We build packing lines for plants that fill sacks and drums with solvent-based products. We need a palletizing robot arm that may work inside the hazardous area, where our present machines can't go.

1. It carries 180 kg, gripper included, at 3,100 mm from its vertical axis.
2. The load stays level throughout. It need only be turned about the vertical, by at least half a turn either way.
3. It serves stacks all the way round, half a turn either way from the front.
4. It swings round at 90 degrees a second or more, and turns the load at 200 or more.
5. It works in zone 1 (flammable vapour), temperature class T4.
6. If power or any protective supply fails, it stops and holds its load.
7. Grippers fit a face to ISO 9409-1-125-6-M10. They need 6 bar air, and intrinsically safe signals for four valves and four sensors, close to that face.
8. The control cabinet stands outside the area. It supplies 400 V three-phase servo power, 24 V, and dry air at 4 and at 6 bar. All lines plug in at the back of the robot's foot.
9. The foot stands on a plinth 900 mm square, held by floor anchors. Connections may overhang at the back.
10. It weighs no more than 1,500 kg, the limit of the lifting gear on most sites.
11. Our fitters must be able to change a motor or the complete set of cables on site, with the arm left standing.
12. We need 60 a year.

## Design

**What 180 kg at 3.1 m asks**

The load may only move and turn about the vertical, so four driven axes are enough: waist, shoulder, elbow and flange. The shoulder stands 300 mm out from the waist and the flange 190 mm beyond the wrist pivot. That leaves about 2,610 mm for two links, which I make 1,280 and 1,420 mm long.

Because the wrist never tilts, the load rises and falls exactly as the wrist pivot does. At full reach it puts 1,800 N × 2.61 m = 4.7 kN m on the shoulder. With the links' own weight I estimate 10.1 kN m. With the forearm level, the elbow sees 1,800 N × 1.42 m = 2.6 kN m from the load, and 0.7 more from a wrist of some 50 kg.

**Keeping the load level without a motor**

A fifth drive at the wrist could hold the flange level. A motor and reducer of the flange drive's size weigh 17.6 kg, which adds 17.6 × 9.81 × 2.61 = 450 N m at the shoulder before any housing, and a fault in that drive would tip the load.

Two parallelograms do the job passively. The rear rod runs beside the lower arm from the turret to a plate at the elbow, and the upper rod runs from that plate to the wrist. Their short sides are 510 and 423 mm.

The weakness is the upper rod's dead centre, with the forearm 40 degrees over the level. At 20 degrees over, the rod's lever is still 143 mm, and the load's 342 N m puts 2.4 kN in it. Two safety sensors on the wrist read a steel flag on the forearm's tip. They slow shoulder and elbow to 25 degrees a second from 3 degrees over the level, and cut the drives at 21. There is no hard stop upward, as one at the wrist would toggle the rod.

**Where the elbow motor goes**

A motor on the turret could work the elbow through a crank and rod. The elbow ranges from 30 to 151 degrees, and at both ends such a crank keeps only 0.49 of its lever. A 400 mm crank would then need 4.9 / (0.4 × 0.49) = 25 kN in its rod. I put the drive at the elbow itself. Its motor and reducer weigh 87 kg and cost the shoulder 1.05 kN m at full reach.

**Four drives and a gas spring**

Waist, shoulder and elbow each have the same 7 kW motor of 45 N m. At the shoulder it gives 45 × 183 × 0.85 = 7.0 kN m, equal to the reducer's rating but short of 10.1. A 30 kN gas spring between turret and lower arm has a lever of 168 mm at full reach and takes 5.0 kN m. The drive's worst share over its travel is an estimated 5.4.

The elbow reducer is rated at 4.9 kN m. The flange has a 2 kW motor, which gives 9.6 × 81 × 0.85 = 660 N m. All reducers are cycloidal, with main bearings that carry the links directly.

The waist reducer is hollow, so that the lines pass up its middle. Its motor therefore stands 200 mm aside and drives through 28 and 132 teeth of module 2.5. With the reducer's 37.3 the ratio is 176, and 3,000 rpm gives 102 degrees a second.

**Ordinary motors in a zone 1 area**

Flameproof housings must contain an explosion. At 8 bar, a lid over an opening of 0.083 m² would take 66 kN. Housings kept full of clean air see at most the relief valve's 250 mbar, which is 2.1 kN on the same lid, or 175 N on each of its twelve M6 screws. Walls of 4 mm aluminium are then practical, and standard servo motors can be used.

Air enters the connector box through a 1.4 mm restrictor, passes the four motor housings in series and ends at a pressure and flow monitor. The rooms hold 95 L. An estimated 85 L/min for six minutes changes that five times before power comes on. The gripper's air runs through a vented duct and no purged room, so a burst hose can't pressurize one.

**A full turn at the waist**

A dog against a fixed block uses up part of the circle. Here the turret's dog pushes a loose slider that can move 48 mm either way, so the waist keeps its half turn both ways. A degree further on, the slider meets a steel crash damper. The drive's peak pushes with 12 kN m / 0.3 m = 40 kN, and the damper folds only at 110. It absorbs 110 kN × 48 mm = 5.3 kJ, once, and is then replaced.

**Castings, sheet and turned pieces**

At 60 a year the large hollow links suit sand casting, with 1.5 degrees of general draft and machined seats. Base, turret, lower arm, elbow plate and rods are ductile iron, which the weight limit allows. Forearm and wrist body are aluminium A356, because they hang furthest out. Turret and wrist have undercuts that call for printed sand cores.

Motor housings and connector box are laser-cut, folded and welded 5052 sheet. Pins, shafts and caps are turned steel; the waist gears are hobbed and case-hardened. The linkage pivots run on preloaded pairs of tapered roller bearings, as play there would tilt the load.

**Fifteen lines up the middle**

Power, encoder and signal cables, earth and air hoses pass a liner of 76 mm bore in the waist. They are held at both ends, so the twist spreads over the length between. Padded sleeves carry those for elbow and wrist on along the arm, with free loops at elbow and wrist. The gripper's air and two signal sockets end on a bracket beside the motor box.

**Assembly and service**

The order is base, waist reducer, turret, shoulder, lower arm, gas spring, forearm and elbow plate. The wrist is built on a bench and hung on, the rods follow, and the harness comes last. Each large motor leaves through its housing's lid: the opening is 296 mm across, the neck below it 240 and the motor's flange 226. Plugs pass through the gland holes (46 mm through 50.5, 21 through 25.5) and the glands are split, so a finished harness can be drawn in or out.

**Check against the brief**

1. Payload: shoulder and elbow drives are within their ratings by the sums above; to be tested at full load. Reach: met. With the elbow at 150 degrees it would be 3,098 mm, 2 short, so the controller lets the elbow open to 151: √(1,280² + 1,420² + 2 × 1,280 × 1,420 × cos 29°) + 300 + 190 = 3,104. The stop pads meet only at 154.
2. Level load: met by geometry; deflection to be tested. Flange turn: met, 360 degrees either way.
3. Waist turn: met, 180 degrees either way.
4. Speeds: met at the motors' 3,000 rpm, with 102 and 222 degrees a second. Speed under load and cycle time are to be tested.
5. Zone 1 and T4: to be tested and certified. Thermistors guard the windings. T4 allows 135 °C on the outside, and the motors' heat in their closed housings has yet to be worked out against it.
6. Stop and hold: missed as yet. Every motor has a brake, but the shoulder's torque isn't settled, as told below. If the purge air fails, the monitor opens the stop circuit, which cuts the drives and sets the brakes. Holding and run-on are to be tested.
7. Gripper face: met in bolt circle, recess, pin hole and rim. The flange's body is 172 mm across, over which a gripper that centres on the outside wouldn't fit, so its first 12 mm are turned to the standard's 160. Services: met, 226 mm above the face, with an elbow for the 6 bar hose and two sockets of eight contacts, two for each valve and sensor.
8. Supplies: met. The motors take the 400 V, brakes, monitor and gripper signals the 24 V, the purge the air at 4 bar and the gripper that at 6. Rear connections: met. Three sockets and the purge inlet sit on a plate behind the foot. The gripper's air enters at the side of the rear duct, so a swivel elbow there turns its inlet to the back.
9. Plinth: met. The foot is 760 mm wide and 780 deep, with eight M20 anchors. Their pull in an emergency stop isn't shown, and must be calculated before release.
10. Mass: specified at 1,290 kg, the sum of the pieces. That meets 1,500; to be weighed.
11. Service: missed for the shoulder and elbow motors. The arm must be propped before either comes out, as its brake goes with it. A bolt-on lock for each of these joints must be designed: where it grips the castings, and how it holds the joint both ways, against the arm's weight and the gas spring's push. All four motors and the harness pass their openings. The wrist motor's flange is 166 mm across, so its box's floor is open to 168; at 164 the box would have to be lifted off first. This is to be tried on site.
12. Sixty a year: the processes suit it; not costed.

Two hazards stay open, the lost gas spring and the upward limit, and one trade-off remains, the slow range. If the gas spring loses its charge, full reach asks 10.1 kN m of a drive rated at 7. The controller therefore stops the arm when the motor's current stands for more than 40 N m at rest or at steady speed. With the spring charged the load asks an estimated 5,400 / (183 × 0.85) = 35 at most, and without it up to 65. The shoulder's brake must stop and hold the arm alone, which takes clearly more than 10,100 / 183 = 55 N m at the motor. Its torque and run-on have still to be worked out: the waist has the same motor, and there a brake of 12,000 / 176 = 68 N m already reaches the drive's peak, so the shoulder may need a motor of its own. Shoulder and elbow are slow with the forearm more than 3 degrees over the level or 73 under it. The upward limit depends on controller, sensors and brakes alone. Together they must be proven to category 3, performance level d, of ISO 13849-1.

Next, and all before release, since the model below has neither a settled shoulder brake nor the joint locks:

1. Settle the shoulder's brake.
2. Design the joint locks.
3. Prove the upward limit.
4. Calculate the anchors' pull and the motors' heat.

design.py (build123d, millimetres) builds the pieces and their assembly, and ends with product, the parts list, where each made piece names the folder of its shop programs. Its other words: bodies: what moves as one, the first standing still; joins: how the copies of a body hold; joints: a tree, each at 0 in the pose drawn; stops: copies that meet at the end of a range; loops: pins that close a linkage; couples: gears, screws, belts and cables; followers: pushed along until they touch; cables: drawn only; order: each copy with the way it comes from, and how far; show: about six seconds of the product at work; stands: false if it is held, hung or bolted down; mounted: what a wall, door or bench holds; pushed: stays until it is moved on; yearly: how many are made in a year; spec: the ratings, loads, sizes and flows of such a product; drives: what moves each axis; tools: tool points with their payload; unit: two parts of one bought reducer or screw. Part 1 of 5:

FILE: design.py
"""Four-axis explosion-proof palletizing robot, 180 kg at 3100 mm.

Each link is drawn at its own zero pose, as (x, forward, up) from its pivot; forward is -Y.
A casting's functions take the machining stock, which is 0 for the finished piece.
"""
import functools
import math
from collections import namedtuple

from build123d import *


# ---------------------------------------------------------------- axes and pose
SHOULDER_OUT, SHOULDER_UP = 300, 700
ARM_LENGTH, FOREARM_LENGTH = 1280, 1420
WRIST_OUT, FLANGE_DOWN = 190, 200
HORN = (325, 270)  # short side of the upper parallelogram
TAIL = (-475, 185)  # short side of the lower parallelogram
NOSE = (200, 65)  # balancer pin on the lower arm
ANCHOR = (-245, 560)  # balancer pin on the turret
BASE_TURN, ARM_LEAN, FOREARM_DIP = 16, 18, 7

# ---------------------------------------------------------------- shop sizes
DRAFT = math.tan(math.radians(1.5))
POINT = 0.3  # height of a 118 degree drill point, in diameters
LEAD = 1  # lead-in chamfer
SLIP, LOOSE, EASY = 0.04, 0.2, 0.4  # clearance of a pilot that centres (H7/h7), of a turned one that needn't, and of a milled one that only guides
SEAT_TIGHT, JOURNAL_TIGHT = 0.04, 0.02  # bearing fits P7 and m6; the outer rings of the two thin ball bearings slide in H7
BORE_STOCK = 0.8  # a hole is drilled so much smaller for the boring head
DOWEL = (12, 24)  # ISO 2338
DIAMOND_LAND, DIAMOND_WAIST = 2.5, 9  # the relieved head of a diamond pin: its two lands, and its width between the flanks
DIAMOND_COLLAR, COLLAR_SEAT, DIAMOND_TIGHT = (16, 2), (17, 2.2), 0.02  # its collar, the recess that keeps it captive, and its shank's interference
GAUGE = (6, 9)  # a hole on each side of each axis; a bridge gauge enters both where the encoder is mastered
PITCH = {4: 0.7, 5: 0.8, 6: 1, 8: 1.25, 10: 1.5, 12: 1.75, 16: 2, 20: 2.5}
CLEAR = {4: 4.5, 5: 5.5, 6: 6.6, 8: 9, 10: 11, 12: 13.5, 16: 17.5, 20: 22}
HEAD = {4: 7, 5: 8.5, 6: 10, 8: 13, 10: 16, 12: 18, 16: 24, 20: 30}

# ---------------------------------------------------------------- bought drives
Motor = namedtuple("Motor", "frame spigot circle bolt flange shaft reach key length")
BIG_MOTOR = Motor(180, 114.3, 200, 12, 18, 35, 70, (10, 8, 50), 305)
SMALL_MOTOR = Motor(130, 110, 145, 8, 12, 22, 50, (6, 6, 32), 230)
Plug = namedtuple("Plug", "thread pitch grip outside long")  # M40, M17 and M12 circular connectors
POWER_PLUG, WRIST_PLUG, SIGNAL_PLUG, SENSOR_PLUG = Plug(40, 1.5, 14, 46, 100), Plug(17, 1, 8, 21, 58), Plug(17, 1, 8, 21, 50), Plug(12, 1, 8, 15, 42)
SOCKET_HIGH, SOCKET_OFF, SOCKET_Z = 17, 112, (212, 262)  # the large motor's sockets look toward its flange
SHOULDER_STEP = 10  # from a motor's flange to its shaft's shoulder
# Along z from the output face toward the motor: case, the case's flange, the input gear's hub, the motor's flange.
# By friction alone the screws carry about twice the peak torque, and five times the rated.
Reducer = namedtuple("Reducer", "outside pilot output thick case flange circle bolt count out_circle out_bolt out_count hub hub_d motor_at dowel_circle face_ring", defaults=[None, None])
WAIST = Reducer(485, 440, 360, 140, (12, 138), (65, 115), 462, 12, 36, 290, 16, 12, (60, 215), 135, 358, 290, 325)
SHOULDER = Reducer(395, 353, 315, 170, (30, 162), (100, 145), 374, 12, 24, 260, 16, 18, (112, 197), 55, 207, 260, 290)
ELBOW = Reducer(335, 284, 250, 125, (18, 120), (45, 77), 310, 12, 18, 190, 16, 18, (100, 190), 55, 200, 140)
ROLL = Reducer(189, 160, 130, 74, (2, 70), (24, 46), 174, 8, 12, 104, 10, 12, (52, 120), 38, 130)
WAIST_RATIO, SHOULDER_RATIO, ELBOW_RATIO, ROLL_RATIO, TOP_RPM = 37.3, 183, 159, 81, 3000
Taper = namedtuple("Taper", "bore outside wide land shoulder thread nut nut_wide")
ROD_BEARING = Taper(40, 68, 19, 48, 60, 35, 53, 11)  # 32008, self-locking nut GUK M35
BIG_BEARING = Taper(55, 90, 23, 65, 82, 50, 70, 14)  # 32011, self-locking nut GUK M50
EYE_SEAL_WIDE = 10
INPUT_SEAL, WRIST_SEAL = (SHOULDER.hub_d, 72, 8), (BIG_BEARING.land, 80, 8)  # DIN 3760
WRIST_SHIM = (BIG_BEARING.shoulder, BIG_BEARING.outside, 1)  # it leaves the cage free
HOLDING_SCREWS, HOLDING_SUNK = 6, 9  # they keep reducer 2 in its drum until the motor flange is on
GEAR_BEARING, PINION_BEARING = (130, 165, 18), (80, 100, 10)  # 61826, 61816

# ---------------------------------------------------------------- base
RING_R, CUP_R, BASE_HIGH = 272, 252, 235
SKIRT_R, SKIRT_TOP, BASE_WALL = 335, 162, 12
FOOT_AT, FOOT_R, FOOT_THICK, FOOT_NOTCH = 270, 110, 30, 250
ANCHOR_HOLES = (335, 255)  # eight M20 floor anchors
LIFT_AT, FLOOR_PIN_AT, FLOOR_PIN = 312, 268, 20  # four threads for M20 eye bolts, and two pins that set the robot down in the same place again
WAIST_Z, DECK = 150, (106, 122)  # the deck's underside, in the middle and at the wall
DRAIN_R, DRAIN_Z, DRAIN_MOUTH, DRAIN_PLUG = 112, 128, 296, 16
DUCT_HALF, DUCT_END, DUCT_Z = 150, 400, (20, 228)
TUBE_D, TUBE_BORE, TUBE_TOP, TUBE_FLANGE, TUBE_CIRCLE = 100, 90, 383, (140, 12), 122
DUCT_DRAFT, DUCT_ROOF, TOOL_AIR_Z, DUCT_VENT = 0.8 * DRAFT, 184, 76, (32, 150)  # the gripper's air enters the duct's side, and the vent lets a burst hose blow off
# The waist's stop lies loose in a trough on the duct, between two crash dampers on a rod. The turret's dog takes it along, and it meets a damper 1 degree past
# either end of the range. The damper stands the drive's 40 kN; a run-on of 4.7 kJ at full speed folds it within 9 degrees more, and it is then renewed
SLIDER_Y, SLIDER_TRAVEL, SLIDER_PLAY, TROUGH_FLOOR = 345, 48, 0.8, 200
SLIDER_FOOT, SLIDER_FIN, SLIDER_NOSE, SLIDER_HOLE = (66, 62, 18), (44, 72), (64, 33), 17.5  # the fin's width and height; how far the nose reaches, and its underside
DAMPER, DAMPER_UP, DAMPER_RATING, DAMPER_THREAD = (17, 44, 68), 45, (110, 48), 6  # bore, outside, length; over the trough's floor; kN and stroke
ABUTMENT, STOP_ROD, ROD_WASHER = (36, 60, 270), (16, 400), (17, 30, 3)  # thick, wide, top; ISO 7089
DUCT_BAY = (218, 294, 396)  # it carries the right abutment: how far it reaches out, and its front and back at the floor

# ---------------------------------------------------------------- turret
SEAM = 4
BRIM_R, BRIM_Z = 345, (298, 312, 335)
TRAY_R, TRAY_Z, TRAY_WALL = 278, (310, 325, 388), 13
GEAR_ROOM, DOME_TOP, DOME_BOSS = (200, 342), 356, (100, 385)
ROOT_X, ROOT_FORWARD, ROOT_HIGH, ROOT_SLOPE = (-116, 70), (111, 260), 28, 0.3  # the upright's root, which the balancer pulls off the dome
ROOT_BLEND, BOSS_BLEND = 36, 24  # from the dome to that root and to the tube's boss
# The pocket in the upright's side leaves a front rib 38 thick, which takes the waist's torque. A round-ended well cores out the foot behind that rib
UPRIGHT_POCKET = [(156, 500, 12), (164, 393, 18), (268, 420, 45), (348, 460, 18)]
FOOT_WELL, FOOT_WELL_Z = (-94, 26, -286, -224, 28), (330, 392)
MOTOR_1 = (-176, -95)  # (x, forward), 200 from the axis
GEAR_MODULE, GEAR_TEETH, PINION_TEETH, GEAR_Z = 2.5, 132, 28, (305, 329)
GEAR_CIRCLE, GEAR_WINDOWS, BACKLASH = 158, (240, 50), 0.15
PINION_HUB, PINION_NECK, PINION_RELIEF, PINION_Z = (PINION_BEARING[0] + JOURNAL_TIGHT, -102), 60, (46, -74), (-207, -174)
PINION_COLLAR = (85, -74)
DRUM_R, DRUM_X = 215, (-72, 33)
POST_X, OUTER_LUG_X, LUG_R = (150, 183), (334, 366), 112
FORK_X = (183, 317)
STOP_ANGLES, STOP_X, SHOULDER_STOPS = (-31, 135), 8, (87, -43)  # the buffers, and the arm's lean when its lug meets them
# 2 degrees on, its beaks meet the iron heels behind the buffers and give them the 110 kN of drive and weight; the gas spring then has 24 of its stroke left
HEEL, HEEL_X = [(190, 26), (260, 26), (256, 52), (172, 122)], (-20, 29)  # out from the axis, and back from the buffer's middle
DOG_X, DOG_OUT, DOG_Z = (-52, -12), 316, (243, 275)
RING_PADS, ZERO_MARKS, ZERO_MARK = (-76, -102), (-70, -86), (22, 20, 2)  # angles of the ring's pads, and of the two marks that reach over the seam; a mark's size
RING_PAD, DRUM_BLOCK, LIFT_BOSS = (110, 4, 244, 280), (55, 30, 17, 27), (-46, 28, 10)  # wide, proud, from, to; angle, long, proud, wide; x, diameter, proud
SHOULDER_GAUGE, ELBOW_GAUGE = -18, 80  # with the lower arm upright and the forearm level
GREASE_ANGLE, PEDESTAL_THICK, PEDESTAL_R = 15, 28, 66
TURRET_EARTHS, EARTH_BOSS_TOP = [(-125, 45), (-100, 72)], 370
EARTH_BOSS, DRUM_EARTH = (24, 6), (-54, 110)  # for the leads of housings 1 and 2: diameter and proud; x and angle
LINER, LINER_FLANGE, LINER_CIRCLE, LINER_MOUTH = (76, 88, 245), (160, 10), 140, 8  # bore, outside, length; it turns with the turret
LINER_FLAT, LINER_WASHER = 50, (6.4, 18, 1.6)  # the flange's flat passes the pedestal of motor 1; ISO 7093
CLAMP_D, CLAMP_Z = 80, (-35, -15)

# ---------------------------------------------------------------- lower arm
ARM_PARTING, ARM_WALL = 204, 10
HUB_R, HUB_X, SHOULDER_X = 213, (39, 145), 95
LUG_WALL_X = 134  # the inside of the wall that carries the stop lug
HEAD_R, HEAD_PAD_R, HEAD_X, ELBOW_X = 160, 140, (200, 290), 215
NOSE_X, NOSE_PIN_X = 342, 334
# up, x from, x to, rear, front
ARM_ROWS = [(-38, 46, 342, 172, 228), (-20, 46, 342, 112, 262), (10, 46, 342, 52, 289), (65, 46, 342, -28, 305), (120, 46, 343, -72, 291),
            (215, 44, 345, -108, 244), (320, 42, 347, -112, 198), (425, 66, 350, -102, 168), (565, 112, 353, -93, 152), (700, 140, 357, -90, 148),
            (860, 155, 361, -92, 146), (1050, 168, 365, -100, 146), (1190, 177, 368, -106, 146), (1275, 182, 368, -112, 146)]
ARM_CHAMFERS = (14, 42)  # inner and outer side
HEAD_BLEND = 12  # in the step under the elbow plate
DRUM_BLEND = 16  # in the step under the forearm's drum
FORK_BLEND = 40  # from the fork's inner cheek to its roof
FORK_RIM = [(-8, 234), (-26, 216), (-86, 216, 28), (-90, 265), (-106, 330)]  # inside the beam: the roof's blunt end, and a bead along the rear wall's edge
LIP_END, LIP_END_X = (241, 233, 28), (30, 100)  # the lip over the hub's groove ends blunt
ARM_HOLE = (25, 674, 37)  # forward, up, radius
ARM_SADDLES = [(356, 30, 385), (369, 15, 960)]
STOP_LUG, STOP_LUG_X, STOP_LUG_R = (62, 86), (-16, 110), (220, 281)
BEAK_R, BEAK_ANGLE = (243, 264), 4  # when a beak meets its heel, the lug's face is so far from the buffer's middle
ARM_EARTH = (356, -28, 560)  # past the first saddle, which takes the wire's pull

# ---------------------------------------------------------------- forearm
FOREARM_PARTING, FOREARM_WALL = 50, 11
ELBOW_DRUM_R, ELBOW_DRUM_X, ELBOW_GREASE = 176, (15, 138), (125, 195)
TIP_R, TIP_X = 60, (-55, 102)
# forward, x from, x to, bottom, top
FOREARM_ROWS = [(10, 20, 100, -169, 170), (170, 17, 100, -138, 166), (355, -8, 100, -82, 158), (650, -20, 100, -54, 140), (920, -20, 100, -46, 112),
                (1150, -20, 99, -44, 74), (1330, -20, 97, -47, 56), (1415, -20, 96, -50, 52)]
FOREARM_CHAMFERS = (12, 12)
FOREARM_BLEND = 8  # from the beam to the drum
FOREARM_SADDLES = [(-26, 450, 48), (-26, 850, 35), (-26, 1160, 14)]
ROOT_EYE, FOREARM_EARTH = (11, 180, 262), (11, 205, -96)  # the sleeve's clamp before housing 3, and that housing's earth lead
CORE_HOLE, TIP_HOLE, TIP_GUIDE = 44, 42, 14
TIP_BORE, SET_SCREW = 60, (12, 25)
# A dog that is cast on a lug of the drum meets a pad 3 degrees past the elbow's range as it opens, and 4 as it folds
ELBOW_STOPS, ELBOW_LUG_X, ELBOW_DOG_TOP = (154, 26), (70, 127), 162
DOG_FACE, DOG_R, DOG_ROOT = (180, 232), (186, 258), 36  # along the pads; from the axis; half the angle of the lug's root
LUG_POCKET = (208, 36, 30)  # from the axis, wide, deep: it keeps the lug from sinking as it freezes
# Two safety sensors in the wrist's cheek read a steel flag on the forearm's tip. While both see it the drives may run at full speed; with one they are held to
# 25 degrees a second and their rated torque, and with none they are cut. A trip runs on 17 degrees at full speed and 2 at the low one, so the forearm stands by 23
# over the level. The upper rod's dead centre lies at 40; no stop acts that way, as it would toggle the rod. Past plumb, where the rod's lever is 300, a dog beside
# the tip meets a pad on the wrist's strut, well before the forearm comes to the box
TRIPS, SLOW_BAND, TIP_STOP = (-91, 21), 18, -93  # the forearm over the level
FLAG_R, FLAG_THICK, FLAG_SCREWS = (38, 90), 3, (49, 30)  # its screws' radius, and their angle from its middle
TIP_PAD, TIP_PAD_AT, TIP_DOG_TOP, TIP_SOLID = (36, 46, 4), 93, 146, 165  # along the strut from the pivot; the dog's outer side; that half of the tip is solid for so far
SIDE_PAD = (104, 250, 12, 84, 48, 6)  # x, forward, up, long, high, thick

# ---------------------------------------------------------------- levelling linkage
EYE_R, EYE_LONG, BOSS_LONG, PIVOT_GAP = 48, 75, 70, 2
BIG_EYE_R = 62
UPPER_EYE_R, REAR_EYE_R, HORN_R, PLATE_BOSS_R, PLATE_HUB_R = EYE_R + 3, EYE_R + 2, EYE_R + 2, EYE_R + 1, BIG_EYE_R + 1  # as cast, at the parting
PLATE_X, PLATE_HUB_X, PLATE_BOSS_X, PLATE_PARTING = (320, 362), (318, 393), (296, 366), 340
ROD_EYE_X = (PLATE_BOSS_X[0] - PIVOT_GAP - EYE_LONG, PLATE_BOSS_X[0] - PIVOT_GAP)
POST_BOSS_X = (ROD_EYE_X[0] - PIVOT_GAP - BOSS_LONG, ROD_EYE_X[0] - PIVOT_GAP)
HORN_X = (81, 81 + BOSS_LONG)
FRONT_EYE_X = (HORN_X[1] + PIVOT_GAP, HORN_X[1] + PIVOT_GAP + EYE_LONG)
UPPER_ROD_X, UPPER_ROD_PARTING, UPPER_ROD_HALF, UPPER_ROD_RIBS = (194, 242), 222, 33, (345, 690, 1035)
REAR_ROD_X, REAR_ROD_PARTING, REAR_ROD_HALF, REAR_ROD_BOW, REAR_ROD_RIBS = (232, 280), 256, 37, 85, (330, 640, 950)
ROD_WEB, ROD_FLANGE, RIB_WIDE = 10, 11, 26
CAP_THICK, CAP_SPIGOT, NUT_RECESS = 8, 10, 3
SEAL_ROOM, NUT_ROOM = EYE_SEAL_WIDE + 1, 13  # from an eye's mouths to the backs of its cones
PIN_FLANGE, PIN_CIRCLE, ROD_CAP, BIG_CAP = 90, 70, (94, 82, 6), (122, 107, 8)  # a cap's outside, bolt circle and screw; the rod caps' screws stand at the rim
SHAFT_FLANGE, SHAFT_SPIGOT = (224, 10), (120, 8)
BALANCER_PIN, BALANCER_D, BALANCER_LONG, BALANCER_ROD, FORK_PLAY = (40, 209), 120, 390, 50, 5
FORK_SHIM = (BALANCER_PIN[0], 50, FORK_PLAY - LOOSE)  # packs of DIN 988 rings, chosen to suit the cast forks

# ---------------------------------------------------------------- wrist
BOWL_R, BOWL_WALL, BOWL_Z = 140, 12, (-71, -46, 42)
LUG_X = ((-125, -65), (112, 172))
# The waist's swing bends cheek and strut sideways. The cheek runs into the bowl in a cove round the flag's room, and a haunch flares the bowl's floor into the strut
CHEEK_BLEND, CHEEK_UNDER = 26, -68
HAUNCH_AT, HAUNCH = (92, -68), [(0, -4), (54, -4), (54, -1), (28, 2, 28), (14, 60), (0, 60)]  # its axis; radius, and distance from the strut
STRUT_X, STRUT_UNDER, STRUT_ROUND, STRUT_EDGE = (108, 148), -62, 38, (29, 35)  # the angle of its upper edge, and how far that passes the pivot
WELL_D, WELL_BORE, WELL_TOP, WELL_CIRCLE = 200, 172, 50, 186
WELL_FLANGE, WELL_FLANGE_CIRCLE = (246, 16), 224
ROLL_Z = -165
TOOL_RIM, TOOL_BODY, TOOL_SPIGOT = (160, 13), 172, (60, 5)  # a gripper may centre on the rim
TOOL_CIRCLE, TOOL_RECESS = 125, (80, 8)  # ISO 9409-1-125-6-M10
BRACKET_X, BRACKET_FORWARD, BRACKET_Z = -166, 215, (-146, 26)
BRACKET_FITTINGS, BRACKET_HOLE, BRACKET_THICK = (-208, -268, -310), (-106, 60), 6  # the gripper's air, inputs and outputs
SENSOR_D, SENSOR_LONG, SENSOR_GAP, SENSOR_R, SENSOR_ANGLE, SENSOR_NUT = 12, 70, 2, 80, -24, (17, 4)
WRIST_EARTH = (94, 20)

# ---------------------------------------------------------------- pressurized housings
JACKET, FLOOR, FRAME, LID, NECK = 4, 8, 16, 6, 20  # the frames' threads are blind, so that no air passes the gaskets
GASKET, SQUEEZED = 2, 1.7  # 50 Shore A
BEND_R, LAND, FRAME_WIDE = 5, 4, 22
Case = namedtuple("Case", "corners long spots window", defaults=[None])
OCTAGON = Case([(166, -110), (166, 110), (110, 166), (-110, 166), (-166, 110), (-166, -110), (-110, -166), (110, -166)], 280,
               [(u * a, v * b) for u, v in ((155, 100), (100, 155)) for a in (1, -1) for b in (1, -1)] + [(155, 0), (-155, 0), (0, 155), (0, -155)])
WRIST_BOX = Case([(98, -152), (98, 52), (52, 98), (-52, 98), (-90, 60), (-90, -152)], 130,  # its back stands 25 from the plumb forearm
                 [(u, v) for u in (87, -80) for v in (-141, -55, 30)] + [(30, 87), (-30, 87), (0, -141)],
                 [(80, -134), (80, 61), (61, 80), (-61, 80), (-73, 68), (-73, -134)])
BASE_BOX = Case([(140, -95), (140, 95), (-140, 95), (-140, -95)], 325,
                [(u * a, v * b) for u, v in ((129, 84), (43, 84)) for a in (1, -1) for b in (1, -1)] + [(129, 0), (-129, 0)])
NECK_D, NECK_BORE, NECK_CIRCLE = 296, 240, 268
BOX_UP, BOX_OPENING, BOX_SPOTS = 124, (180, 110), [(u, v) for u in (-104, 0, 104) for v in (-66, 66)]
FITTING = 20  # M20 x 1.5
Gland = namedtuple("Gland", "thread long flats high bore nut")  # split, and in holes that the harness's plugs pass
GLAND, POWER_GLAND = Gland(25, 10, 30, 28, 11, 5), Gland(50, 12, 55, 34, 14, 6)
HOUSING_PORTS_AT = [(-40, 45), (22, 45), (80, 45)]  # power, encoder, air in: across, and along the jacket
HOOD_PORTS_AT = [(-80, 235), (-80, 77)]  # air out, in the far corner so that the purge sweeps brake and encoder; earth terminal
WRIST_GLANDS, WRIST_TERMINAL = [(0, 40), (0, 112)], (-55, 25)
WRIST_AIR, WRIST_AIR_Z = (35, -90), 112  # x of the front and the rear elbow
Socket = namedtuple("Socket", "at shell flange holes")  # three sizes, so that no plug fits another's socket
BOX_SOCKETS = {"Box socket": Socket((80, 36), 63, 70, 56), "Signal socket": Socket((8, 44), 44, 52, 42), "Intrinsic socket": Socket((-70, 48), 28, 38, 30)}
BOX_AIR = [(u, -54) for u in (96, -96, 0)]  # purge inlet, purge outlet, relief valve
EARTH_BAR, EARTH_BAR_AT, EARTH_PITCH = (130, 20, 12), (0, -16), 26
ENTRY, ENTRY_WINDOW, ENTRY_SPOTS = (150, 100, 20), (110, 78), [(u, v) for u in (-66, 66) for v in (-41, 41)]  # cable transit
BASE_EARTH, LUG_THICK, LUG_OFF, LUG_HIGH = (59, 20), 1, 13, 16
TOOTHED_WASHER, LID_WASHER, SEALING_WASHER = (8.4, 15, 0.8), (6.4, 11, 0.7), (4.5, 7, 1)  # DIN 6798 A, which bite through the paint; bonded seal
CELL_AT, CELL_PEGS = (16, 26), [(6, -2.75), (-6, -49.25)]  # plus pin of the AA holder, and its pegs from there
BOARD, BOARD_CORNER, BOARD_HOLES, BOARD_PLUG_X, BOARD_AT, STANDOFF = (90, 90, 1.6), 3, (70, 70), -36, 250, 15

# ---------------------------------------------------------------- dress pack
SLEEVE_D, THIN_SLEEVE_D = 52, 40  # as the saddles squeeze the padded sleeves; elsewhere they are 4 thicker
POWER_D, WRIST_POWER_D, ENCODER_D, EARTH_D, TOOL_D, LEAD_D, HOSE_D = 14, 11, 9, 6, 6, 4, 12
STRANDS = {**dict.fromkeys(("power 1", "power 2", "power 3"), POWER_D), "power 4": WRIST_POWER_D, **{f"encoder {k}": ENCODER_D for k in (1, 2, 3, 4)},
           **dict.fromkeys(("purge", "return", "tool air"), HOSE_D), "inputs": TOOL_D, "outputs": TOOL_D, "earth": EARTH_D, "sensor": LEAD_D}
# The strands in rings, by radius: through the hollow waist, in the arm's sleeve and in the forearm's
TRUNK_RINGS = {29: ("power 4", "power 1", "purge", "encoder 2", "tool air", "power 2", "return", "encoder 3", "power 3"), 13: ("encoder 4", "encoder 1", "earth", "inputs", "outputs"), 0: ("sensor",)}
SLEEVE_RINGS = {18: ("encoder 4", "power 4", "tool air", "inputs", "power 3", "encoder 3", "purge", "outputs", "return"), 4: ("sensor", "earth")}
THIN_RINGS = {13.5: ("purge", "inputs", "tool air", "encoder 4", "return", "outputs", "power 4"), 0: ("sensor",)}
STRAP, STRAP_WIDE, STRAP_FOOT = 3, 50, 12
EYE_HOLE, EYE_RIM, EYE_STEM, EYE_PITCH, EYE_THICK = 80, 8, 122, 40, 6
GRIP_NECK, GRIP_WALL, GRIP_TIGHT, CLIP = 16, 4, 0.6, (12, 0.8)  # of the two grommets that grip a sleeve; their clips' band
# Each strand lies in a loose turn in the base box, so that the connector plate lifts off with everything connected
PLATE_LIFT, COIL_FOOT, COIL_RISE, COIL_R = 150, 66, 22, {29: 88, 13: 64, 0: 50}  # the rise in a sixth of a turn; the radius of the turn's corners for each ring of strands
BRACKET_WIDE, BRACKET_END, BRACKET_SCREWS = 76, -335, (-12, 16)
STOP_BOLT, STOP_SLEEVE, STOP_PAD = 12, (48, 25), (52, 42, 12)
STOP_SEAT = 22  # the milled seat of a stop bolt's head, under its sleeve


# ================================================================ drawing aids
def at(x, forward, up):
    return Vector(x, -forward, up)


def side(x, forward=0, up=0, way=-1):
    """A plane across X that looks along way; at -1 its axes are forward and up."""
    return Plane(at(x, forward, up), x_dir=(0, -1, 0), z_dir=(way, 0, 0))


def level(up, x=0, forward=0, way=1):
    return Plane(at(x, forward, up), x_dir=(1, 0, 0), z_dir=(0, 0, way))


def polar(r, angle, centre=(0, 0)):
    return centre[0] + r * math.cos(math.radians(angle)), centre[1] + r * math.sin(math.radians(angle))


def radial(x, r, angle, centre=(0, 0)):
    """A plane that looks outward from an axis along X."""
    return Plane(at(x, *polar(r, angle, centre)), x_dir=(1, 0, 0), z_dir=at(0, *polar(1, angle)))


def outward(z, r, angle):
    """A place that looks outward from the Z axis."""
    return Plane((*polar(r, angle), z), x_dir=(0, 0, 1), z_dir=(*polar(1, angle), 0)).location


def spots(plane, points):
    return [plane.location * Pos(u, v) for u, v in points]


def ring(plane, circle, count, start=0):
    return spots(plane, [polar(circle / 2, start + 360 * k / count) for k in range(count)])


def output_ring(plane, reducer):
    return ring(plane, reducer.out_circle, reducer.out_count, 180 / reducer.out_count)


def lifted(places, by):
    return [place * Pos(0, 0, by) for place in places]


def corners(points, radius=0):
    """The circles that round a polygon; a point's third number is its own radius."""
    circles = []
    for before, here, after in zip(points[-1:] + points[:-1], points, points[1:] + points[:1]):
        corner = Vector(here[:2])
        a, b = (corner - Vector(before[:2])).normalized(), (Vector(after[:2]) - corner).normalized()
        r = math.copysign(here[2] if len(here) > 2 else radius, a.cross(b).Z)
        centre = corner + Vector(-a.Y - b.Y, a.X + b.X) * (r / (1 + a.dot(b)))
        circles.append((centre.X, centre.Y, r))
    return circles


def oblong(u0, u1, v0, v1, radius):
    return corners([(u0, v0), (u1, v0), (u1, v1), (u0, v1)], radius)


def centred(long, wide, radius):
    return oblong(-long / 2, long / 2, -wide / 2, wide / 2, radius)


def belt(circles, inset=0):
    """The outline that runs anticlockwise round circles (u, v, r); a negative r is a hollow."""
    circles = [(u, v, r - inset) for u, v, r in circles]
    if len(circles) == 1:
        return Wire.make_circle(circles[0][2], Plane(circles[0][:2]))
    pairs = list(zip(circles, circles[1:] + circles[:1]))
    ways = [math.atan2(b[1] - a[1], b[0] - a[0]) - math.asin((b[2] - a[2]) / math.dist(a[:2], b[:2])) for a, b in pairs]

    def touch(circle, way):
        return Vector(circle[0] + circle[2] * math.sin(way), circle[1] - circle[2] * math.cos(way))

    edges = []
    for (a, b), way_in, way in zip(pairs, ways[-1:] + ways[:-1], ways):
        if a[2]:
            sweep = (way - way_in) % math.tau - math.tau * (a[2] < 0)
            edges.append(Edge.make_three_point_arc(touch(a, way_in), touch(a, way_in + sweep / 2), touch(a, way)))
        edges.append(Edge.make_line(touch(a, way), touch(b, way)))
    return Wire(edges)


def prism(circles, plane, start, end, mode=Mode.ADD, inset=0):
    """An outline drawn out between two levels along a plane's normal."""
    extrude(plane.offset(start) * Face(belt(circles, inset)), end - start, dir=plane.z_dir, mode=mode)


def drafted(circles, plane, levels, parting, mode=Mode.ADD, edge=0, draft=DRAFT):
    """An outline that narrows from the parting to each level; edge rounds the ends that lie off the parting."""
    stops = sorted({*levels, *([parting] if min(levels) < parting < max(levels) else [])})
    solid = Solid.make_loft([plane.offset(s) * belt(circles, draft * abs(s - parting)) for s in stops], ruled=True)
    if edge:
        ends = [s for s in (stops[0], stops[-1]) if s != parting]
        rims = [e for e in solid.edges() if any(all(abs(plane.to_local_coords(e @ t).Z - s) < 1e-4 for t in (0, 0.5, 1)) for s in ends)]
        solid = solid.fillet(edge, rims)
    add(solid, mode=mode)


def across(circles, xs, parting=None, mode=Mode.ADD, edge=0, draft=DRAFT):
    """An outline of (forward, up, r) between two values of x, with draft if it has a parting."""
    if parting is None and not edge:
        prism(circles, side(0), -xs[0], -xs[1], mode)
    else:
        drafted(circles, side(0), [-x for x in xs], 1e4 if parting is None else -parting, mode, edge, 0 if parting is None else draft)


def turned(profile, plane=Plane.XY, mode=Mode.ADD):
    """A profile of (radius, z) revolved about a plane's normal; a point's third number rounds it."""
    section = Plane(plane.origin, x_dir=plane.x_dir, z_dir=-plane.y_dir) * Face(belt(corners(profile)))
    revolve(section, Axis(plane.origin, plane.z_dir), mode=mode)


def bored(plane, steps, stock=0):
    """Cuts bores of (diameter, depth), the widest first, each with a lead-in."""
    profile, top = [(0, 5 + stock)], 0
    for d, depth in steps:
        r = d / 2 - stock
        mouth = [(r + LEAD, 5), (r + LEAD, 0)] if top == 0 else [(r + LEAD, -top)]
        profile += [(r, stock - top if top else 5 + stock)] if stock else [*mouth, (r, -top - LEAD)]
        profile.append((r, stock - depth))
        top = depth
    turned([*profile, (0, stock - top)], plane, Mode.SUBTRACT)


def tube(bore, outside, long, chamfered=0.5):
    a, b, c = bore / 2, outside / 2, chamfered
    return [(a + c, 0), (b - c, 0), (b, c), (b, long - c), (b - c, long), (a + c, long), (a, long - c), (a, c)]


# kind: drill, tap, ream, bore, or spot (a flat floor); a place's z looks out of the metal
Holes = namedtuple("Holes", "places kind d depth pitch", defaults=[None])


def pitch_of(holes):
    return holes.pitch or PITCH[holes.d]


def drill(*sets):
    """Cuts sets of holes."""
    tools = []
    for holes in sets:
        r, depth = holes.d / 2, holes.depth
        profile = [(0, LEAD), (r, LEAD), (r, -depth), (0, -depth - POINT * holes.d * (holes.kind != "spot"))]
        if holes.kind == "tap":
            core, foot = r - pitch_of(holes) / 2, depth + 3 * pitch_of(holes)
            profile[3:] = [(core, -depth), (core, -foot), (0, -foot - 2 * POINT * core)]
        if holes.kind == "bore":
            profile[3:] = [(r - BORE_STOCK / 2, -depth), (0, -depth - POINT * (holes.d - BORE_STOCK))]
        if holes.kind in ("ream", "bore"):
            profile[1:2] = [(r + LEAD, LEAD), (r + LEAD, 0), (r, -LEAD)]
        tool = Solid.revolve(Face(Wire.make_polygon([(u, 0, v) for u, v in profile])), 360, Axis.Z)
        tools += [place * tool for place in holes.places]
    add(tools, mode=Mode.SUBTRACT)


def eased(rows, step):
    """Rows at even steps, on curves that pass through the given ones without overshoot."""
    gaps = [math.hypot(b[0] - a[0], max(abs(v - u) for u, v in zip(a[1:], b[1:]))) for a, b in zip(rows, rows[1:])]
    rates = [[(v - u) / h for u, v in zip(a, b)] for a, b, h in zip(rows, rows[1:], gaps)]
    slopes = [rates[0], *([2 * p * q / (p + q) if p * q > 0 else 0 for p, q in zip(a, b)] for a, b in zip(rates, rates[1:])), rates[-1]]
    count, out = round(sum(gaps) / step), []
    for i in range(count + 1):
        s, k = i * sum(gaps) / count, 0
        while k < len(gaps) - 1 and s > gaps[k]:
            s, k = s - gaps[k], k + 1
        t, h = s / gaps[k], gaps[k]
        out.append([(1 + 2 * t) * (1 - t) ** 2 * a + t * (1 - t) ** 2 * h * p + t * t * (3 - 2 * t) * b + t * t * (t - 1) * h * q
                    for a, b, p, q in zip(rows[k], rows[k + 1], slopes[k], slopes[k + 1])])
    return out


def beam(rows, plane, parting, chamfers, step, wall=0, span=None):
    """A limb lofted through rows (along, x0, x1, v0, v1): flat sides, blended chamfers, and draft from the parting. With a wall, the room inside it."""
    rows, wires = eased(rows, step), []
    for k, (along, x0, x1, v0, v1) in enumerate(rows):
        if span and not span[0] <= along <= span[1]:
            continue
        a, b = rows[max(k - 1, 0)], rows[min(k + 1, len(rows) - 1)]
        steep = [min(math.hypot(1, (b[i] - a[i]) / (b[0] - a[0])), 2.2) for i in (1, 2, 3, 4)]
        x0, x1, v0, v1 = x0 + wall * steep[0], x1 - wall * steep[1], v0 + wall * steep[2], v1 - wall * steep[3]
        c0, c1 = (max(c - 0.6 * wall, 8) for c in chamfers)
        d0, d1 = (min(c, 0.22 * (v1 - v0)) for c in (c0, c1))
        c0 = min(c0, 0.55 * (parting - x0))
        low, high = (lambda x: v0 + DRAFT * steep[2] * abs(x - parting)), (lambda x: v1 - DRAFT * steep[3] * abs(x - parting))
        outline = [(parting, v0, 0), (x1 - c1, low(x1 - c1), 0.45 * d1), (x1, low(x1) + d1, 0.45 * d1), (x1, high(x1) - d1, 0.45 * d1), (x1 - c1, high(x1 - c1), 0.45 * d1),
                   (parting, v1, 0), (x0 + c0, high(x0 + c0), 0.6 * d0), (x0, high(x0) - d0, 0.6 * d0), (x0, low(x0) + d0, 0.6 * d0), (x0 + c0, low(x0 + c0), 0.6 * d0)]
        wires.append(plane(along) * belt(corners(outline)))
    return Solid.make_loft(wires)


# A folded strip: its underside as a line of points, the metal on the left; holes are (leg, along the leg, z, diameter).
Strip = namedtuple("Strip", "line thick radius wide holes")


def legs(strip):
    """Start, direction and length of each leg of a strip."""
    return [(Vector(a), (Vector(b) - Vector(a)).normalized(), math.dist(a, b)) for a, b in zip(strip.line, strip.line[1:])]


def on_strip(strip, leg, along, z):
    """A place on a strip's underside that looks out of it."""
    start, way, _ = legs(strip)[leg]
    return Plane(start + way * along + Vector(0, 0, z), x_dir=(0, 0, 1), z_dir=(way.Y, -way.X, 0)).location


def fold(strip):
    ways = [way for _, way, _ in legs(strip)]
    under, over = [], []
    for point, a, b in zip(strip.line, ways[:1] + ways, ways + ways[-1:]):
        turn = a.cross(b).Z
        radii = (0, 0) if abs(turn) < 1e-9 else (strip.radius + strip.thick, strip.radius)[::1 if turn > 0 else -1]
        top = Vector(point) + Vector(-a.Y - b.Y, a.X + b.X) * (strip.thick / (1 + a.dot(b)))
        under.append((*point, radii[0]))
        over.append((top.X, top.Y, radii[1]))
    with BuildPart() as piece:
        prism(corners(under + over[::-1]), Plane.XY, 0, strip.wide)
        if strip.holes:
            drill(*(Holes([on_strip(strip, *hole[:3])], "spot", hole[3], strip.thick + 0.5) for hole in strip.holes))
    return piece.part


# A flat piece: outline and window as circles for belt(), laser-cut holes (u, v, d), and holes that are tapped afterwards.
Flat = namedtuple("Flat", "outline thick window holes tapped", defaults=[None, (), None])


def cut_flat(flat):
    with BuildPart() as piece:
        prism(flat.outline, Plane.XY, 0, flat.thick)
        if flat.window:
            prism(flat.window, Plane.XY, 0, flat.thick, Mode.SUBTRACT)
        if flat.holes:
            drill(*(Holes(spots(level(flat.thick), [(u, v)]), "spot", d, flat.thick + 1) for u, v, d in flat.holes))
        if flat.tapped:
            drill(flat.tapped)
    return piece.part


def grown(circles, by):
    return [(u, v, r + by) for u, v, r in circles]


# ================================================================ base
BOX_PLANE = Plane((0, DUCT_END, BOX_UP), x_dir=(-1, 0, 0), z_dir=(0, 1, 0))
ANCHOR_SPOTS = [(u * a, v * b) for u, v in (ANCHOR_HOLES, ANCHOR_HOLES[::-1]) for a in (1, -1) for b in (1, -1)]
LIFT_SPOTS = [(LIFT_AT * a, LIFT_AT * b) for a in (1, -1) for b in (1, -1)]
TROUGH = level(TROUGH_FLOOR, -sum(DOG_X) / 2, -SLIDER_Y)  # its middle lies where the dog stands at half a turn
TROUGH_SIZE = (SLIDER_FIN[0] + 2 * SLIDER_TRAVEL + 2 * DAMPER[2], SLIDER_FOOT[1] + SLIDER_PLAY)
ROD_SEATS = [side(TROUGH.origin.X + way * (TROUGH_SIZE[0] / 2 + ABUTMENT[0]), -SLIDER_Y, TROUGH_FLOOR + DAMPER_UP, way) for way in (-1, 1)]
BASE_SEAT = level(WAIST_Z + 6), [(WAIST.output + EASY, 6), (TUBE_FLANGE[0], 6 + TUBE_FLANGE[1] + SQUEEZED)]
DUCT_DEEP = 106


def on_duct_side(z):
    return Plane((DUCT_DRAFT * (z + 4) - DUCT_HALF - 3, SLIDER_Y, z), x_dir=(0, 1, 0), z_dir=(-1, 0, DUCT_DRAFT)).location


BASE_HOLES = {
    "anchors": Holes(spots(level(FOOT_THICK), ANCHOR_SPOTS), "drill", CLEAR[20], FOOT_THICK + 2),
    "washers": Holes(spots(level(FOOT_THICK + 1), ANCHOR_SPOTS + LIFT_SPOTS), "spot", 42, 3),
    "eye bolts": Holes(spots(level(FOOT_THICK - 2), LIFT_SPOTS), "tap", 20, FOOT_THICK + 4),
    "floor pins": Holes(spots(level(FOOT_THICK), [(way * FLOOR_PIN_AT, way * FLOOR_PIN_AT) for way in (1, -1)]), "ream", FLOOR_PIN, FOOT_THICK + 2),
    "stop rod": Holes([plane.location for plane in ROD_SEATS], "drill", CLEAR[STOP_ROD[0]], ABUTMENT[0] + 1),
    "tool air": Holes([on_duct_side(TOOL_AIR_Z)], "tap", FITTING, 19, 1.5),
    "vent": Holes([on_duct_side(DUCT_VENT[1])], "drill", DUCT_VENT[0], 18),
    "gauge": Holes([outward(BASE_HIGH - 12, RING_R + 0.5, -90)], "ream", *GAUGE),
    "reducer": Holes(output_ring(level(WAIST_Z), WAIST), "tap", WAIST.out_bolt, 29),
    "tube": Holes(ring(level(WAIST_Z - TUBE_FLANGE[1] - SQUEEZED), TUBE_CIRCLE, 4, 45), "tap", 6, 14),
    "box": Holes(spots(BOX_PLANE, BOX_SPOTS), "tap", 8, 18),
    "leak check": Holes([outward(205, RING_R + 1, -90)], "tap", 10, 25, 1),
    "drain way": Holes([outward(DRAIN_Z, DRAIN_MOUTH, -90)], "drill", DRAIN_PLUG - 1.5, DRAIN_MOUTH - DRAIN_R + 6),
    "drain riser": Holes([level(WAIST_Z, 0, DRAIN_R).location], "drill", 8, WAIST_Z - DRAIN_Z),
    "drain": Holes([outward(DRAIN_Z, DRAIN_MOUTH, -90)], "tap", DRAIN_PLUG, 24, 1.5),
    "earth": Holes(spots(BOX_PLANE.offset(-DUCT_DEEP), [BASE_EARTH]), "tap", 8, 14),
    "dowel": Holes(ring(level(WAIST_Z), WAIST.dowel_circle, 1), "ream", DOWEL[0], DOWEL[1] / 2 + 1),
}


FEET = [c for k in range(4) for c in ((*polar(FOOT_AT * math.sqrt(2), 45 + 90 * k), FOOT_R), (*polar(SKIRT_R + 6 + FOOT_NOTCH, 90 + 90 * k), -FOOT_NOTCH))]
DUCT_OUTLINE, BAY_OUTLINE = oblong(-DUCT_HALF - 3, DUCT_HALF + 3, 150, DUCT_END + 25, 16), oblong(DUCT_HALF - 30, *DUCT_BAY, 12)


def base_skin(stock=0):
    with BuildPart() as skin:
        turned([(0, 10), (SKIRT_R + 1, 10), (SKIRT_R, FOOT_THICK + 4), (RING_R + 2, SKIRT_TOP), (RING_R - 2 / 60 * stock, BASE_HIGH + stock), (0, BASE_HIGH + stock)])
        drafted(FEET, Plane.XY, (-stock, FOOT_THICK), -1e-3 - 4, draft=DRAFT)
        drafted(DUCT_OUTLINE, Plane.XY, (-stock, DUCT_Z[1]), -4, draft=DUCT_DRAFT)
        # the duct's bay, the abutments of the waist's stop, and its trough as cast
        drafted(BAY_OUTLINE, Plane.XY, (-stock, DUCT_Z[1]), -4, draft=DUCT_DRAFT)
        thick, wide, top = ABUTMENT
        for seat in ROD_SEATS:
            drafted(centred(thick + 8, wide, 4), level(0, seat.origin.X - seat.z_dir.X * thick / 2, -SLIDER_Y), (DUCT_Z[1] - 2, top), DUCT_Z[1] - 2)
        drafted(centred(TROUGH_SIZE[0] - 14, TROUGH_SIZE[1] - 6, 10), TROUGH, (4, DUCT_Z[1] + 2 - TROUGH_FLOOR), DUCT_Z[1] + 2 - TROUGH_FLOOR, Mode.SUBTRACT)
        drafted(oblong(-300, -150, 50, 225, 20), Plane.XY, (12, 148), 12, edge=8)
        turned([(0, WAIST_Z + 6 + stock), (196 - 0.8 * stock, WAIST_Z + 6 + stock), (204, WAIST_Z - 4), (CUP_R - 6, WAIST_Z - 4), (CUP_R - 2, WAIST_Z), (CUP_R + 1, BASE_HIGH + 8), (0, BASE_HIGH + 8)], mode=Mode.SUBTRACT)
    return skin.part


def base_core(stock=0):
    """The cable room under the deck, the duct to the connector box, and their prints."""
    with BuildPart() as core:
        turned([(0, -40), (SKIRT_R - 32, -40), (SKIRT_R - 30, -4), (SKIRT_R - 30, FOOT_THICK - 4), (SKIRT_R - BASE_WALL - 2, FOOT_THICK + 6), (RING_R + 12, DECK[1] - 6), (RING_R + 4, DECK[1]),
                (186, DECK[1]), (170, DECK[0]), (TUBE_BORE / 2 + 18, DECK[0]), (TUBE_BORE / 2, DECK[0] + 18), (TUBE_BORE / 2, WAIST_Z + 30), (TUBE_BORE / 2 - 2, WAIST_Z + 70), (0, WAIST_Z + 70)])
        prism(oblong(-DUCT_HALF + 15, DUCT_HALF - 15, DUCT_Z[0] - BOX_UP + 14, DECK[1] - BOX_UP - 2, 10), BOX_PLANE, -200, -26)
        prism(oblong(-DUCT_HALF + 15, DUCT_HALF - 15, -30, DUCT_ROOF - BOX_UP, 10), BOX_PLANE, -DUCT_DEEP, -26)
        prism(centred(*BOX_OPENING, 15), BOX_PLANE, -30, 10)
        prism(oblong(DUCT_HALF - 40, DUCT_BAY[0] - 22, DUCT_BAY[1] + 22, DUCT_END - 26, 10), Plane.XY, FOOT_THICK + 8, DUCT_ROOF - 10)
        prism(oblong(-286, -170, 64, 211, 10), Plane.XY, FOOT_THICK + 8, DECK[1] - 2)
        prism(oblong(-16, 16, DRAIN_Z - 16, DRAIN_Z + 16, 12), Plane.XZ, DRAIN_R, SKIRT_R, Mode.SUBTRACT)  # rib round the grease drain
        prism(oblong(-DUCT_HALF - 8, DUCT_HALF + 8, DUCT_END + stock, DUCT_END + 60, 0), Plane.XY, -10, DUCT_Z[1] + 5)
    return core.part


def make_base():
    with BuildPart() as base:
        add(base_skin())
        add(base_core(), mode=Mode.SUBTRACT)
        bored(*BASE_SEAT)
        prism(centred(*TROUGH_SIZE, 10), TROUGH, 0, ABUTMENT[2] - TROUGH_FLOOR + 1, Mode.SUBTRACT)
        for seat in ROD_SEATS:
            prism(centred(20, 2 * ABUTMENT[1], 0), level(0, seat.offset(10).origin.X, -SLIDER_Y), DUCT_Z[1], ABUTMENT[2] + 1, Mode.SUBTRACT)
        drill(*BASE_HOLES.values())
    return base.part


SLIDER_HOLES = Holes([side(SLIDER_FIN[0] / 2, 0, DAMPER_UP, way=1).location], "drill", SLIDER_HOLE, SLIDER_FIN[0] + 1)


def make_waist_stop():
    """Its foot runs in the trough, its fin between the dampers, and its nose stands in the dog's way."""
    (long, wide, thick), (fin, high), (reach, under) = SLIDER_FOOT, SLIDER_FIN, SLIDER_NOSE
    with BuildPart() as slider:
        prism(centred(long, wide, 0), Plane.XY, 0, thick)
        across(corners([(-wide / 2, 0), (wide / 2, 0), (wide / 2, under), (reach, under), (reach, high), (-wide / 2, high)]), (-fin / 2, fin / 2))
        drill(SLIDER_HOLES)
    return slider.part


# ================================================================ turret
S = (SHOULDER_OUT, SHOULDER_UP)
POST = (SHOULDER_OUT + TAIL[0], SHOULDER_UP + TAIL[1])
MOTOR_1_Z, MESH = WAIST_Z + WAIST.motor_at, math.degrees(math.atan2(-MOTOR_1[1], MOTOR_1[0]))
CASE_1_Z = WAIST_Z + WAIST.flange[1]
CASE_2_X = SHOULDER_X - SHOULDER.flange[0]
WAIST_SCREW_Z = TRAY_Z[1] - 3
WAIST_ANGLES = [235, 225, 215, 205, 95, 85, 75, 65, 15, 5, 355, 345, 335, 325, 315, 305]  # where a driver passes the upright, post and pedestal
PINION_SEAT_Z = 412  # the seal stands on it, and the greased bearing above the seal
TURRET_SEATS = {
    "case": (level(BASE_HIGH + SEAM, way=-1), [(WAIST.outside + 9, CASE_1_Z - BASE_HIGH - SEAM), (WAIST.pilot, CASE_1_Z - BASE_HIGH - SEAM + 28)]),
    "gear": (level(GEAR_ROOM[1], way=-1), [(GEAR_BEARING[1] + SLIP / 2, GEAR_BEARING[2]), (GEAR_BEARING[1] - 13, GEAR_BEARING[2] + 3), (TUBE_D + 20, DOME_BOSS[1] - 5 - GEAR_ROOM[1])]),
    "motor": (level(MOTOR_1_Z, *MOTOR_1), [(BIG_MOTOR.spigot, 8), (PINION_BEARING[1], MOTOR_1_Z - PINION_SEAT_Z)]),
    "drum": (side(DRUM_X[0], *S), [(SHOULDER.outside + 5, CASE_2_X - DRUM_X[0]), (SHOULDER.pilot + EASY, DRUM_X[1] - DRUM_X[0] + 4)]),
}

WAIST_SPOTS = [polar(WAIST.circle / 2, angle) for angle in WAIST_ANGLES]
POST_PIVOT = side(POST_BOSS_X[0], *POST)
ANCHOR_PIVOT = side(OUTER_LUG_X[1], *ANCHOR, way=1)
TURRET_EYE = Plane(at(OUTER_LUG_X[1], 0, 437), x_dir=(0, 0, 1), z_dir=(1, 0, 0))


def saddle_holes(plane, sleeve):
    return spots(plane, [(way * (sleeve / 2 + STRAP + 19), 0) for way in (1, -1)])


def eye_holes(plane):
    return spots(plane, [(way * EYE_PITCH / 2, -EYE_STEM) for way in (1, -1)])


def motor_holes(plane, motor):
    return ring(plane, motor.circle, 4, 45)


def neck_holes(plane):
    return ring(plane, NECK_CIRCLE, 8, 22.5)


def holding_holes(plane):
    return ring(plane, SHOULDER.circle, HOLDING_SCREWS)


def heel(angle, way):
    """The iron behind a buffer; way is the sense in which the arm strikes it."""
    return corners([polar(back, angle + 90 * way, polar(r, angle, S)) for r, back in HEEL][::way], 3)


LIFT_FACE = level(S[1] + DRUM_R + LIFT_BOSS[2], LIFT_BOSS[0], S[0])
MARK_PLACES = [outward(RING_PAD[2], RING_R + RING_PAD[1] + 0.5, angle) for angle in ZERO_MARKS]
BOND_FACES = [side(MOTOR_1[0] - NECK_D / 2 - EARTH_BOSS[1], MOTOR_1[1], MOTOR_1_Z - PEDESTAL_THICK / 2), radial(DRUM_EARTH[0], DRUM_R + EARTH_BOSS[1], DRUM_EARTH[1], S)]
TURRET_HOLES = {
    "case seats": Holes(spots(level(TRAY_Z[1]), WAIST_SPOTS), "spot", 22, TRAY_Z[1] - WAIST_SCREW_Z),
    "case": Holes(spots(level(WAIST_SCREW_Z), WAIST_SPOTS), "drill", CLEAR[12], WAIST_SCREW_Z - CASE_1_Z + 1),
    "motor": Holes(motor_holes(TURRET_SEATS["motor"][0], BIG_MOTOR), "tap", 12, 22),
    "neck": Holes(neck_holes(TURRET_SEATS["motor"][0]), "tap", 8, 18),
    "drum": Holes(ring(side(CASE_2_X, *S), SHOULDER.circle, SHOULDER.count, 7.5), "tap", 12, 42),
    "holding": Holes(holding_holes(side(CASE_2_X, *S)), "tap", 8, 22),
    "post seat": Holes([POST_PIVOT.offset(3).location], "spot", 2 * EYE_R + 6, 3),
    "post": Holes([POST_PIVOT.location], "bore", ROD_BEARING.land, BOSS_LONG + 4),
    "post screws": Holes(ring(POST_PIVOT, PIN_CIRCLE, 6), "tap", 8, 16),
    "anchor": Holes([ANCHOR_PIVOT.location], "ream", BALANCER_PIN[0], OUTER_LUG_X[1] - POST_X[0] + 4),
    "anchor screws": Holes(ring(ANCHOR_PIVOT, PIN_CIRCLE, 6), "tap", 8, 16),
    "stops": Holes([radial(STOP_X, DRUM_R - 2, a, S).location for a in STOP_ANGLES], "tap", STOP_BOLT, 23),
    "vent": Holes([level(DOME_TOP, 110, 110).location], "tap", 10, 19, 1),
    "fill": Holes([Pos(at(*MOTOR_1, 0)) * outward(PINION_SEAT_Z - 10, PEDESTAL_R, 180)], "tap", 10, 24, 1),  # the grease reaches the pinion's seal
    "earth": Holes([Pos(at(*place, EARTH_BOSS_TOP)) for place in TURRET_EARTHS], "tap", 8, 14),
    "bonds": Holes([plane.location for plane in BOND_FACES], "tap", 8, 14),
    "liner": Holes(ring(level(DOME_BOSS[1]), LINER_CIRCLE, 3, MESH + 60), "tap", 6, 13),
    "gauges": Holes([outward(BASE_HIGH + 23, RING_R + RING_PAD[1], BASE_TURN - 90), radial(DRUM_X[1] - 13, DRUM_R, SHOULDER_GAUGE, S).location], "ream", *GAUGE),
    "eye bolt": Holes([LIFT_FACE.location], "tap", 12, 29),  # with the motor's threads it lifts the bare casting
    "plate": Holes(spots(ANCHOR_PIVOT, [(u, v) for u in (58, 88) for v in (-4, -40)]), "tap", 6, 12),
    "eye": Holes(eye_holes(TURRET_EYE), "tap", 8, 18),
}
# They drain the tray, take cable ties, and hold the casting on the table
TURRET_DRAINS = Holes(spots(level(BRIM_Z[2]), [(305, -40), (270, 240), polar(315, 100), polar(315, 195)]), "drill", 8.5, 40)
TURRET_TIES = Holes([side(8, forward, 430).location for forward in (180, 310)], "drill", 8.5, 56)
# What is left of the three studs that it stands on while its underside is milled
STUD_D, STUDS = 20, [LIFT_FACE, level(S[1] + DRUM_R + 0.5, DRUM_X[1] - 15, S[0]), level(POST[1] + EYE_R + 1.5, POST_BOSS_X[1] - 14, POST[0])]


def turret_casting(stock=0):
    tray = [(0, 0, TRAY_R), (215, -30, 120), (270, 240, 96), (0, 2, TRAY_R - 1), (MOTOR_1[0], -MOTOR_1[1], 148)]
    brim = [(u, v, BRIM_R - 50) for u, v in ((-50, -14), (46, -14), (0, 50))]
    foot = corners([(262, 300), (300, 300), (340, 322), (478, 590), (300, 700), (100, 640), (125, 500), (112, 300)])
    flare = corners([(-112, 290), (66, 290), (66, 372), (DRUM_X[1] - 3, 490, 60), (DRUM_X[1] - 3, 720), (DRUM_X[0] + 3, 720), (DRUM_X[0] + 3, 510, 60), (-112, 372)])
    with BuildPart() as upright:
        across(foot, (-130, 90))
        prism(flare, Plane.XZ, 50, 520, Mode.INTERSECT)
    with BuildPart() as roof:
        prism([(0, 0, BRIM_R)], Plane.XY, GEAR_ROOM[1], DOME_TOP)
        drafted(oblong(*ROOT_X, -ROOT_FORWARD[1], -ROOT_FORWARD[0], 10), Plane.XY, (DOME_TOP, DOME_TOP + ROOT_HIGH), DOME_TOP, draft=ROOT_SLOPE)
        fillet(roof.faces().filter_by(Plane.XY).sort_by(Axis.Z)[1].inner_wires()[0].edges(), ROOT_BLEND)
        turned([(0, DOME_TOP - 2), (DOME_BOSS[0] + 16, DOME_TOP - 2), (DOME_BOSS[0] - 18, DOME_BOSS[1]), (0, DOME_BOSS[1])])
        fillet(roof.edges(Select.NEW), BOSS_BLEND)
        prism([(0, 0, GEAR_ROOM[0] + 5)], Plane.XY, DOME_TOP - 5, DOME_BOSS[1], Mode.INTERSECT)
    with BuildPart() as pads:
        for angle in RING_PADS:
            prism(oblong(RING_R - 20, RING_R + 20, -RING_PAD[0] / 2, RING_PAD[0] / 2, 0), Plane.XY.rotated((0, 0, angle)), *RING_PAD[2:])
        prism([(0, 0, RING_R + RING_PAD[1])], Plane.XY, *RING_PAD[2:], Mode.INTERSECT)
        for place in MARK_PLACES:
            prism(oblong(0, ZERO_MARK[1] / 2 + 1, -ZERO_MARK[0] / 2 - 1, ZERO_MARK[0] / 2 + 1, 0), Plane(place), -3, 0)
    with BuildPart() as turret:
        turned([(0, BASE_HIGH + SEAM - stock), (RING_R, BASE_HIGH + SEAM - stock), (RING_R, BRIM_Z[0] - 6), (RING_R + 7, BRIM_Z[0] + 1), (0, BRIM_Z[0] + 1)])
        add(Solid.make_loft([level(z) * belt(brim, inset) for z, inset in ((BRIM_Z[0], 4), (BRIM_Z[0] + 4, 0), (BRIM_Z[1] - 3, 0), (BRIM_Z[1], 4), (BRIM_Z[2], 62))], ruled=True))
        drafted(tray, Plane.XY, (TRAY_Z[0], TRAY_Z[2]), TRAY_Z[0], edge=4)
        prism(tray, Plane.XY, TRAY_Z[1], TRAY_Z[2] + 1, Mode.SUBTRACT, TRAY_WALL)
        turned([(0, TRAY_Z[0]), (GEAR_ROOM[0] + 15, TRAY_Z[0]), (GEAR_ROOM[0] + 15, DOME_TOP - 10), (GEAR_ROOM[0] + 5, DOME_TOP), (0, DOME_TOP)])
        add(roof.part)
        # pedestal of motor 1
        turned([(0, TRAY_Z[0] + 2), (PEDESTAL_R, TRAY_Z[0] + 2), (PEDESTAL_R, 448), (80, 466), (112, 472), (120, MOTOR_1_Z - PEDESTAL_THICK), (NECK_D / 2, MOTOR_1_Z - PEDESTAL_THICK),
                (NECK_D / 2, MOTOR_1_Z + stock), (0, MOTOR_1_Z + stock)], level(0, *MOTOR_1))
        for place in TURRET_EARTHS:
            prism([(0, 0, 11)], level(0, *place), DOME_TOP - 2, EARTH_BOSS_TOP)
        # upright with the shoulder drum
        add(upright.part)
        wide = DRUM_X[1] - DRUM_X[0]
        turned([(0, 0), (DRUM_R - 4, 0), (DRUM_R, -4), (DRUM_R, 3 - wide), (DRUM_R - 3, -wide), (0, -wide)], side(DRUM_X[0], *S))
        across([*UPRIGHT_POCKET[1:], (*S, -DRUM_R - 10), UPRIGHT_POCKET[0]], (-140, 8), mode=Mode.SUBTRACT)
        drafted(oblong(*FOOT_WELL), Plane.XY, FOOT_WELL_Z, FOOT_WELL_Z[1], Mode.SUBTRACT, edge=10)
        for x in (-62, 4):
            across(corners([(312, 332), (400, 332), (400, 378), (330, 378)], 6), (x - 19, x + 19), mode=Mode.SUBTRACT)
        for angle, way in zip(STOP_ANGLES, (-1, 1)):
            across(heel(angle, way), HEEL_X)
        angle, long, proud, wide = DRUM_BLOCK
        prism(centred(wide, long, 3), radial(DRUM_X[0] + wide / 2 + 0.5, DRUM_R, angle, S), -6, proud)
        # post for the rear rod, lugs for the balancer, dog for the waist's stop
        across([(-85, 330, 10), (*POST, EYE_R - 6), (*ANCHOR, LUG_R - 8), (-290, 330, 10)], POST_X, edge=4)
        across([(*POST, EYE_R + 1)], (POST_BOSS_X[0] - 2, POST_BOSS_X[1] + stock))
        across([(-70, 330, 10), (*ANCHOR, LUG_R), (-290, 330, 10)], OUTER_LUG_X, edge=4)
        across([(*ANCHOR, EYE_R)], (FORK_X[1], OUTER_LUG_X[0] + 6))
        across(corners([(RING_R - 22, DOG_Z[0]), (DOG_OUT, DOG_Z[0]), (DOG_OUT, DOG_Z[1]), (DOG_OUT - 20, BRIM_Z[0] - 8), (DOG_OUT - 20, BRIM_Z[0] + 8), (RING_R - 22, BRIM_Z[0] + 8)], 5), DOG_X)
        for plane in BOND_FACES:
            prism([(0, 0, EARTH_BOSS[0] / 2)], plane, -EARTH_BOSS[1] - 4, 0)
        add(pads.part)
        prism([(0, 0, LIFT_BOSS[1] / 2)], LIFT_FACE, -LIFT_BOSS[2] - 3, 0)
        for plane in STUDS:
            prism([(0, 0, STUD_D / 2)], plane, -3, STUDS[-1].origin.Z + stock - plane.origin.Z if stock else 0)
        # seats of the stop bolts, gear room and bores
        drill(Holes(lifted(TURRET_HOLES["stops"].places, 16), "spot", STOP_SLEEVE[0] + 2, 16))
        for place in TURRET_HOLES["stops"].places if stock else ():
            prism([(0, 0, STOP_SEAT / 2)], Plane(place), -1, stock)
        turned([(0, 200), (GEAR_ROOM[0], 200), (GEAR_ROOM[0], GEAR_ROOM[1] - 6), (GEAR_ROOM[0] - 6, GEAR_ROOM[1]), (TUBE_D / 2 + 4, GEAR_ROOM[1]), (TUBE_D / 2 + 4, 400), (0, 400)], mode=Mode.SUBTRACT)
        prism([(0, 0, 45)], level(0, *MOTOR_1), GEAR_Z[0] - 8, MOTOR_1_Z + 10, Mode.SUBTRACT)
        for seat in TURRET_SEATS.values():
            bored(*seat, stock)
    return turret.part


def make_turret():
    with BuildPart() as turret:
        add(turret_casting())
        drill(*TURRET_HOLES.values(), TURRET_DRAINS, TURRET_TIES)
    return turret.part


# ================================================================ shoulder motor flange: z from the reducer's flange toward the motor
ADAPTER_HIGH, ADAPTER_RIM, ADAPTER_ROOM = SHOULDER.motor_at - SHOULDER.flange[1], 45, 30
ADAPTER_SEATS = [(level(0, way=-1), [(SHOULDER.pilot, 20)]), (level(ADAPTER_HIGH), [(BIG_MOTOR.spigot, 8), (INPUT_SEAL[1], ADAPTER_HIGH - ADAPTER_ROOM + 4)])]
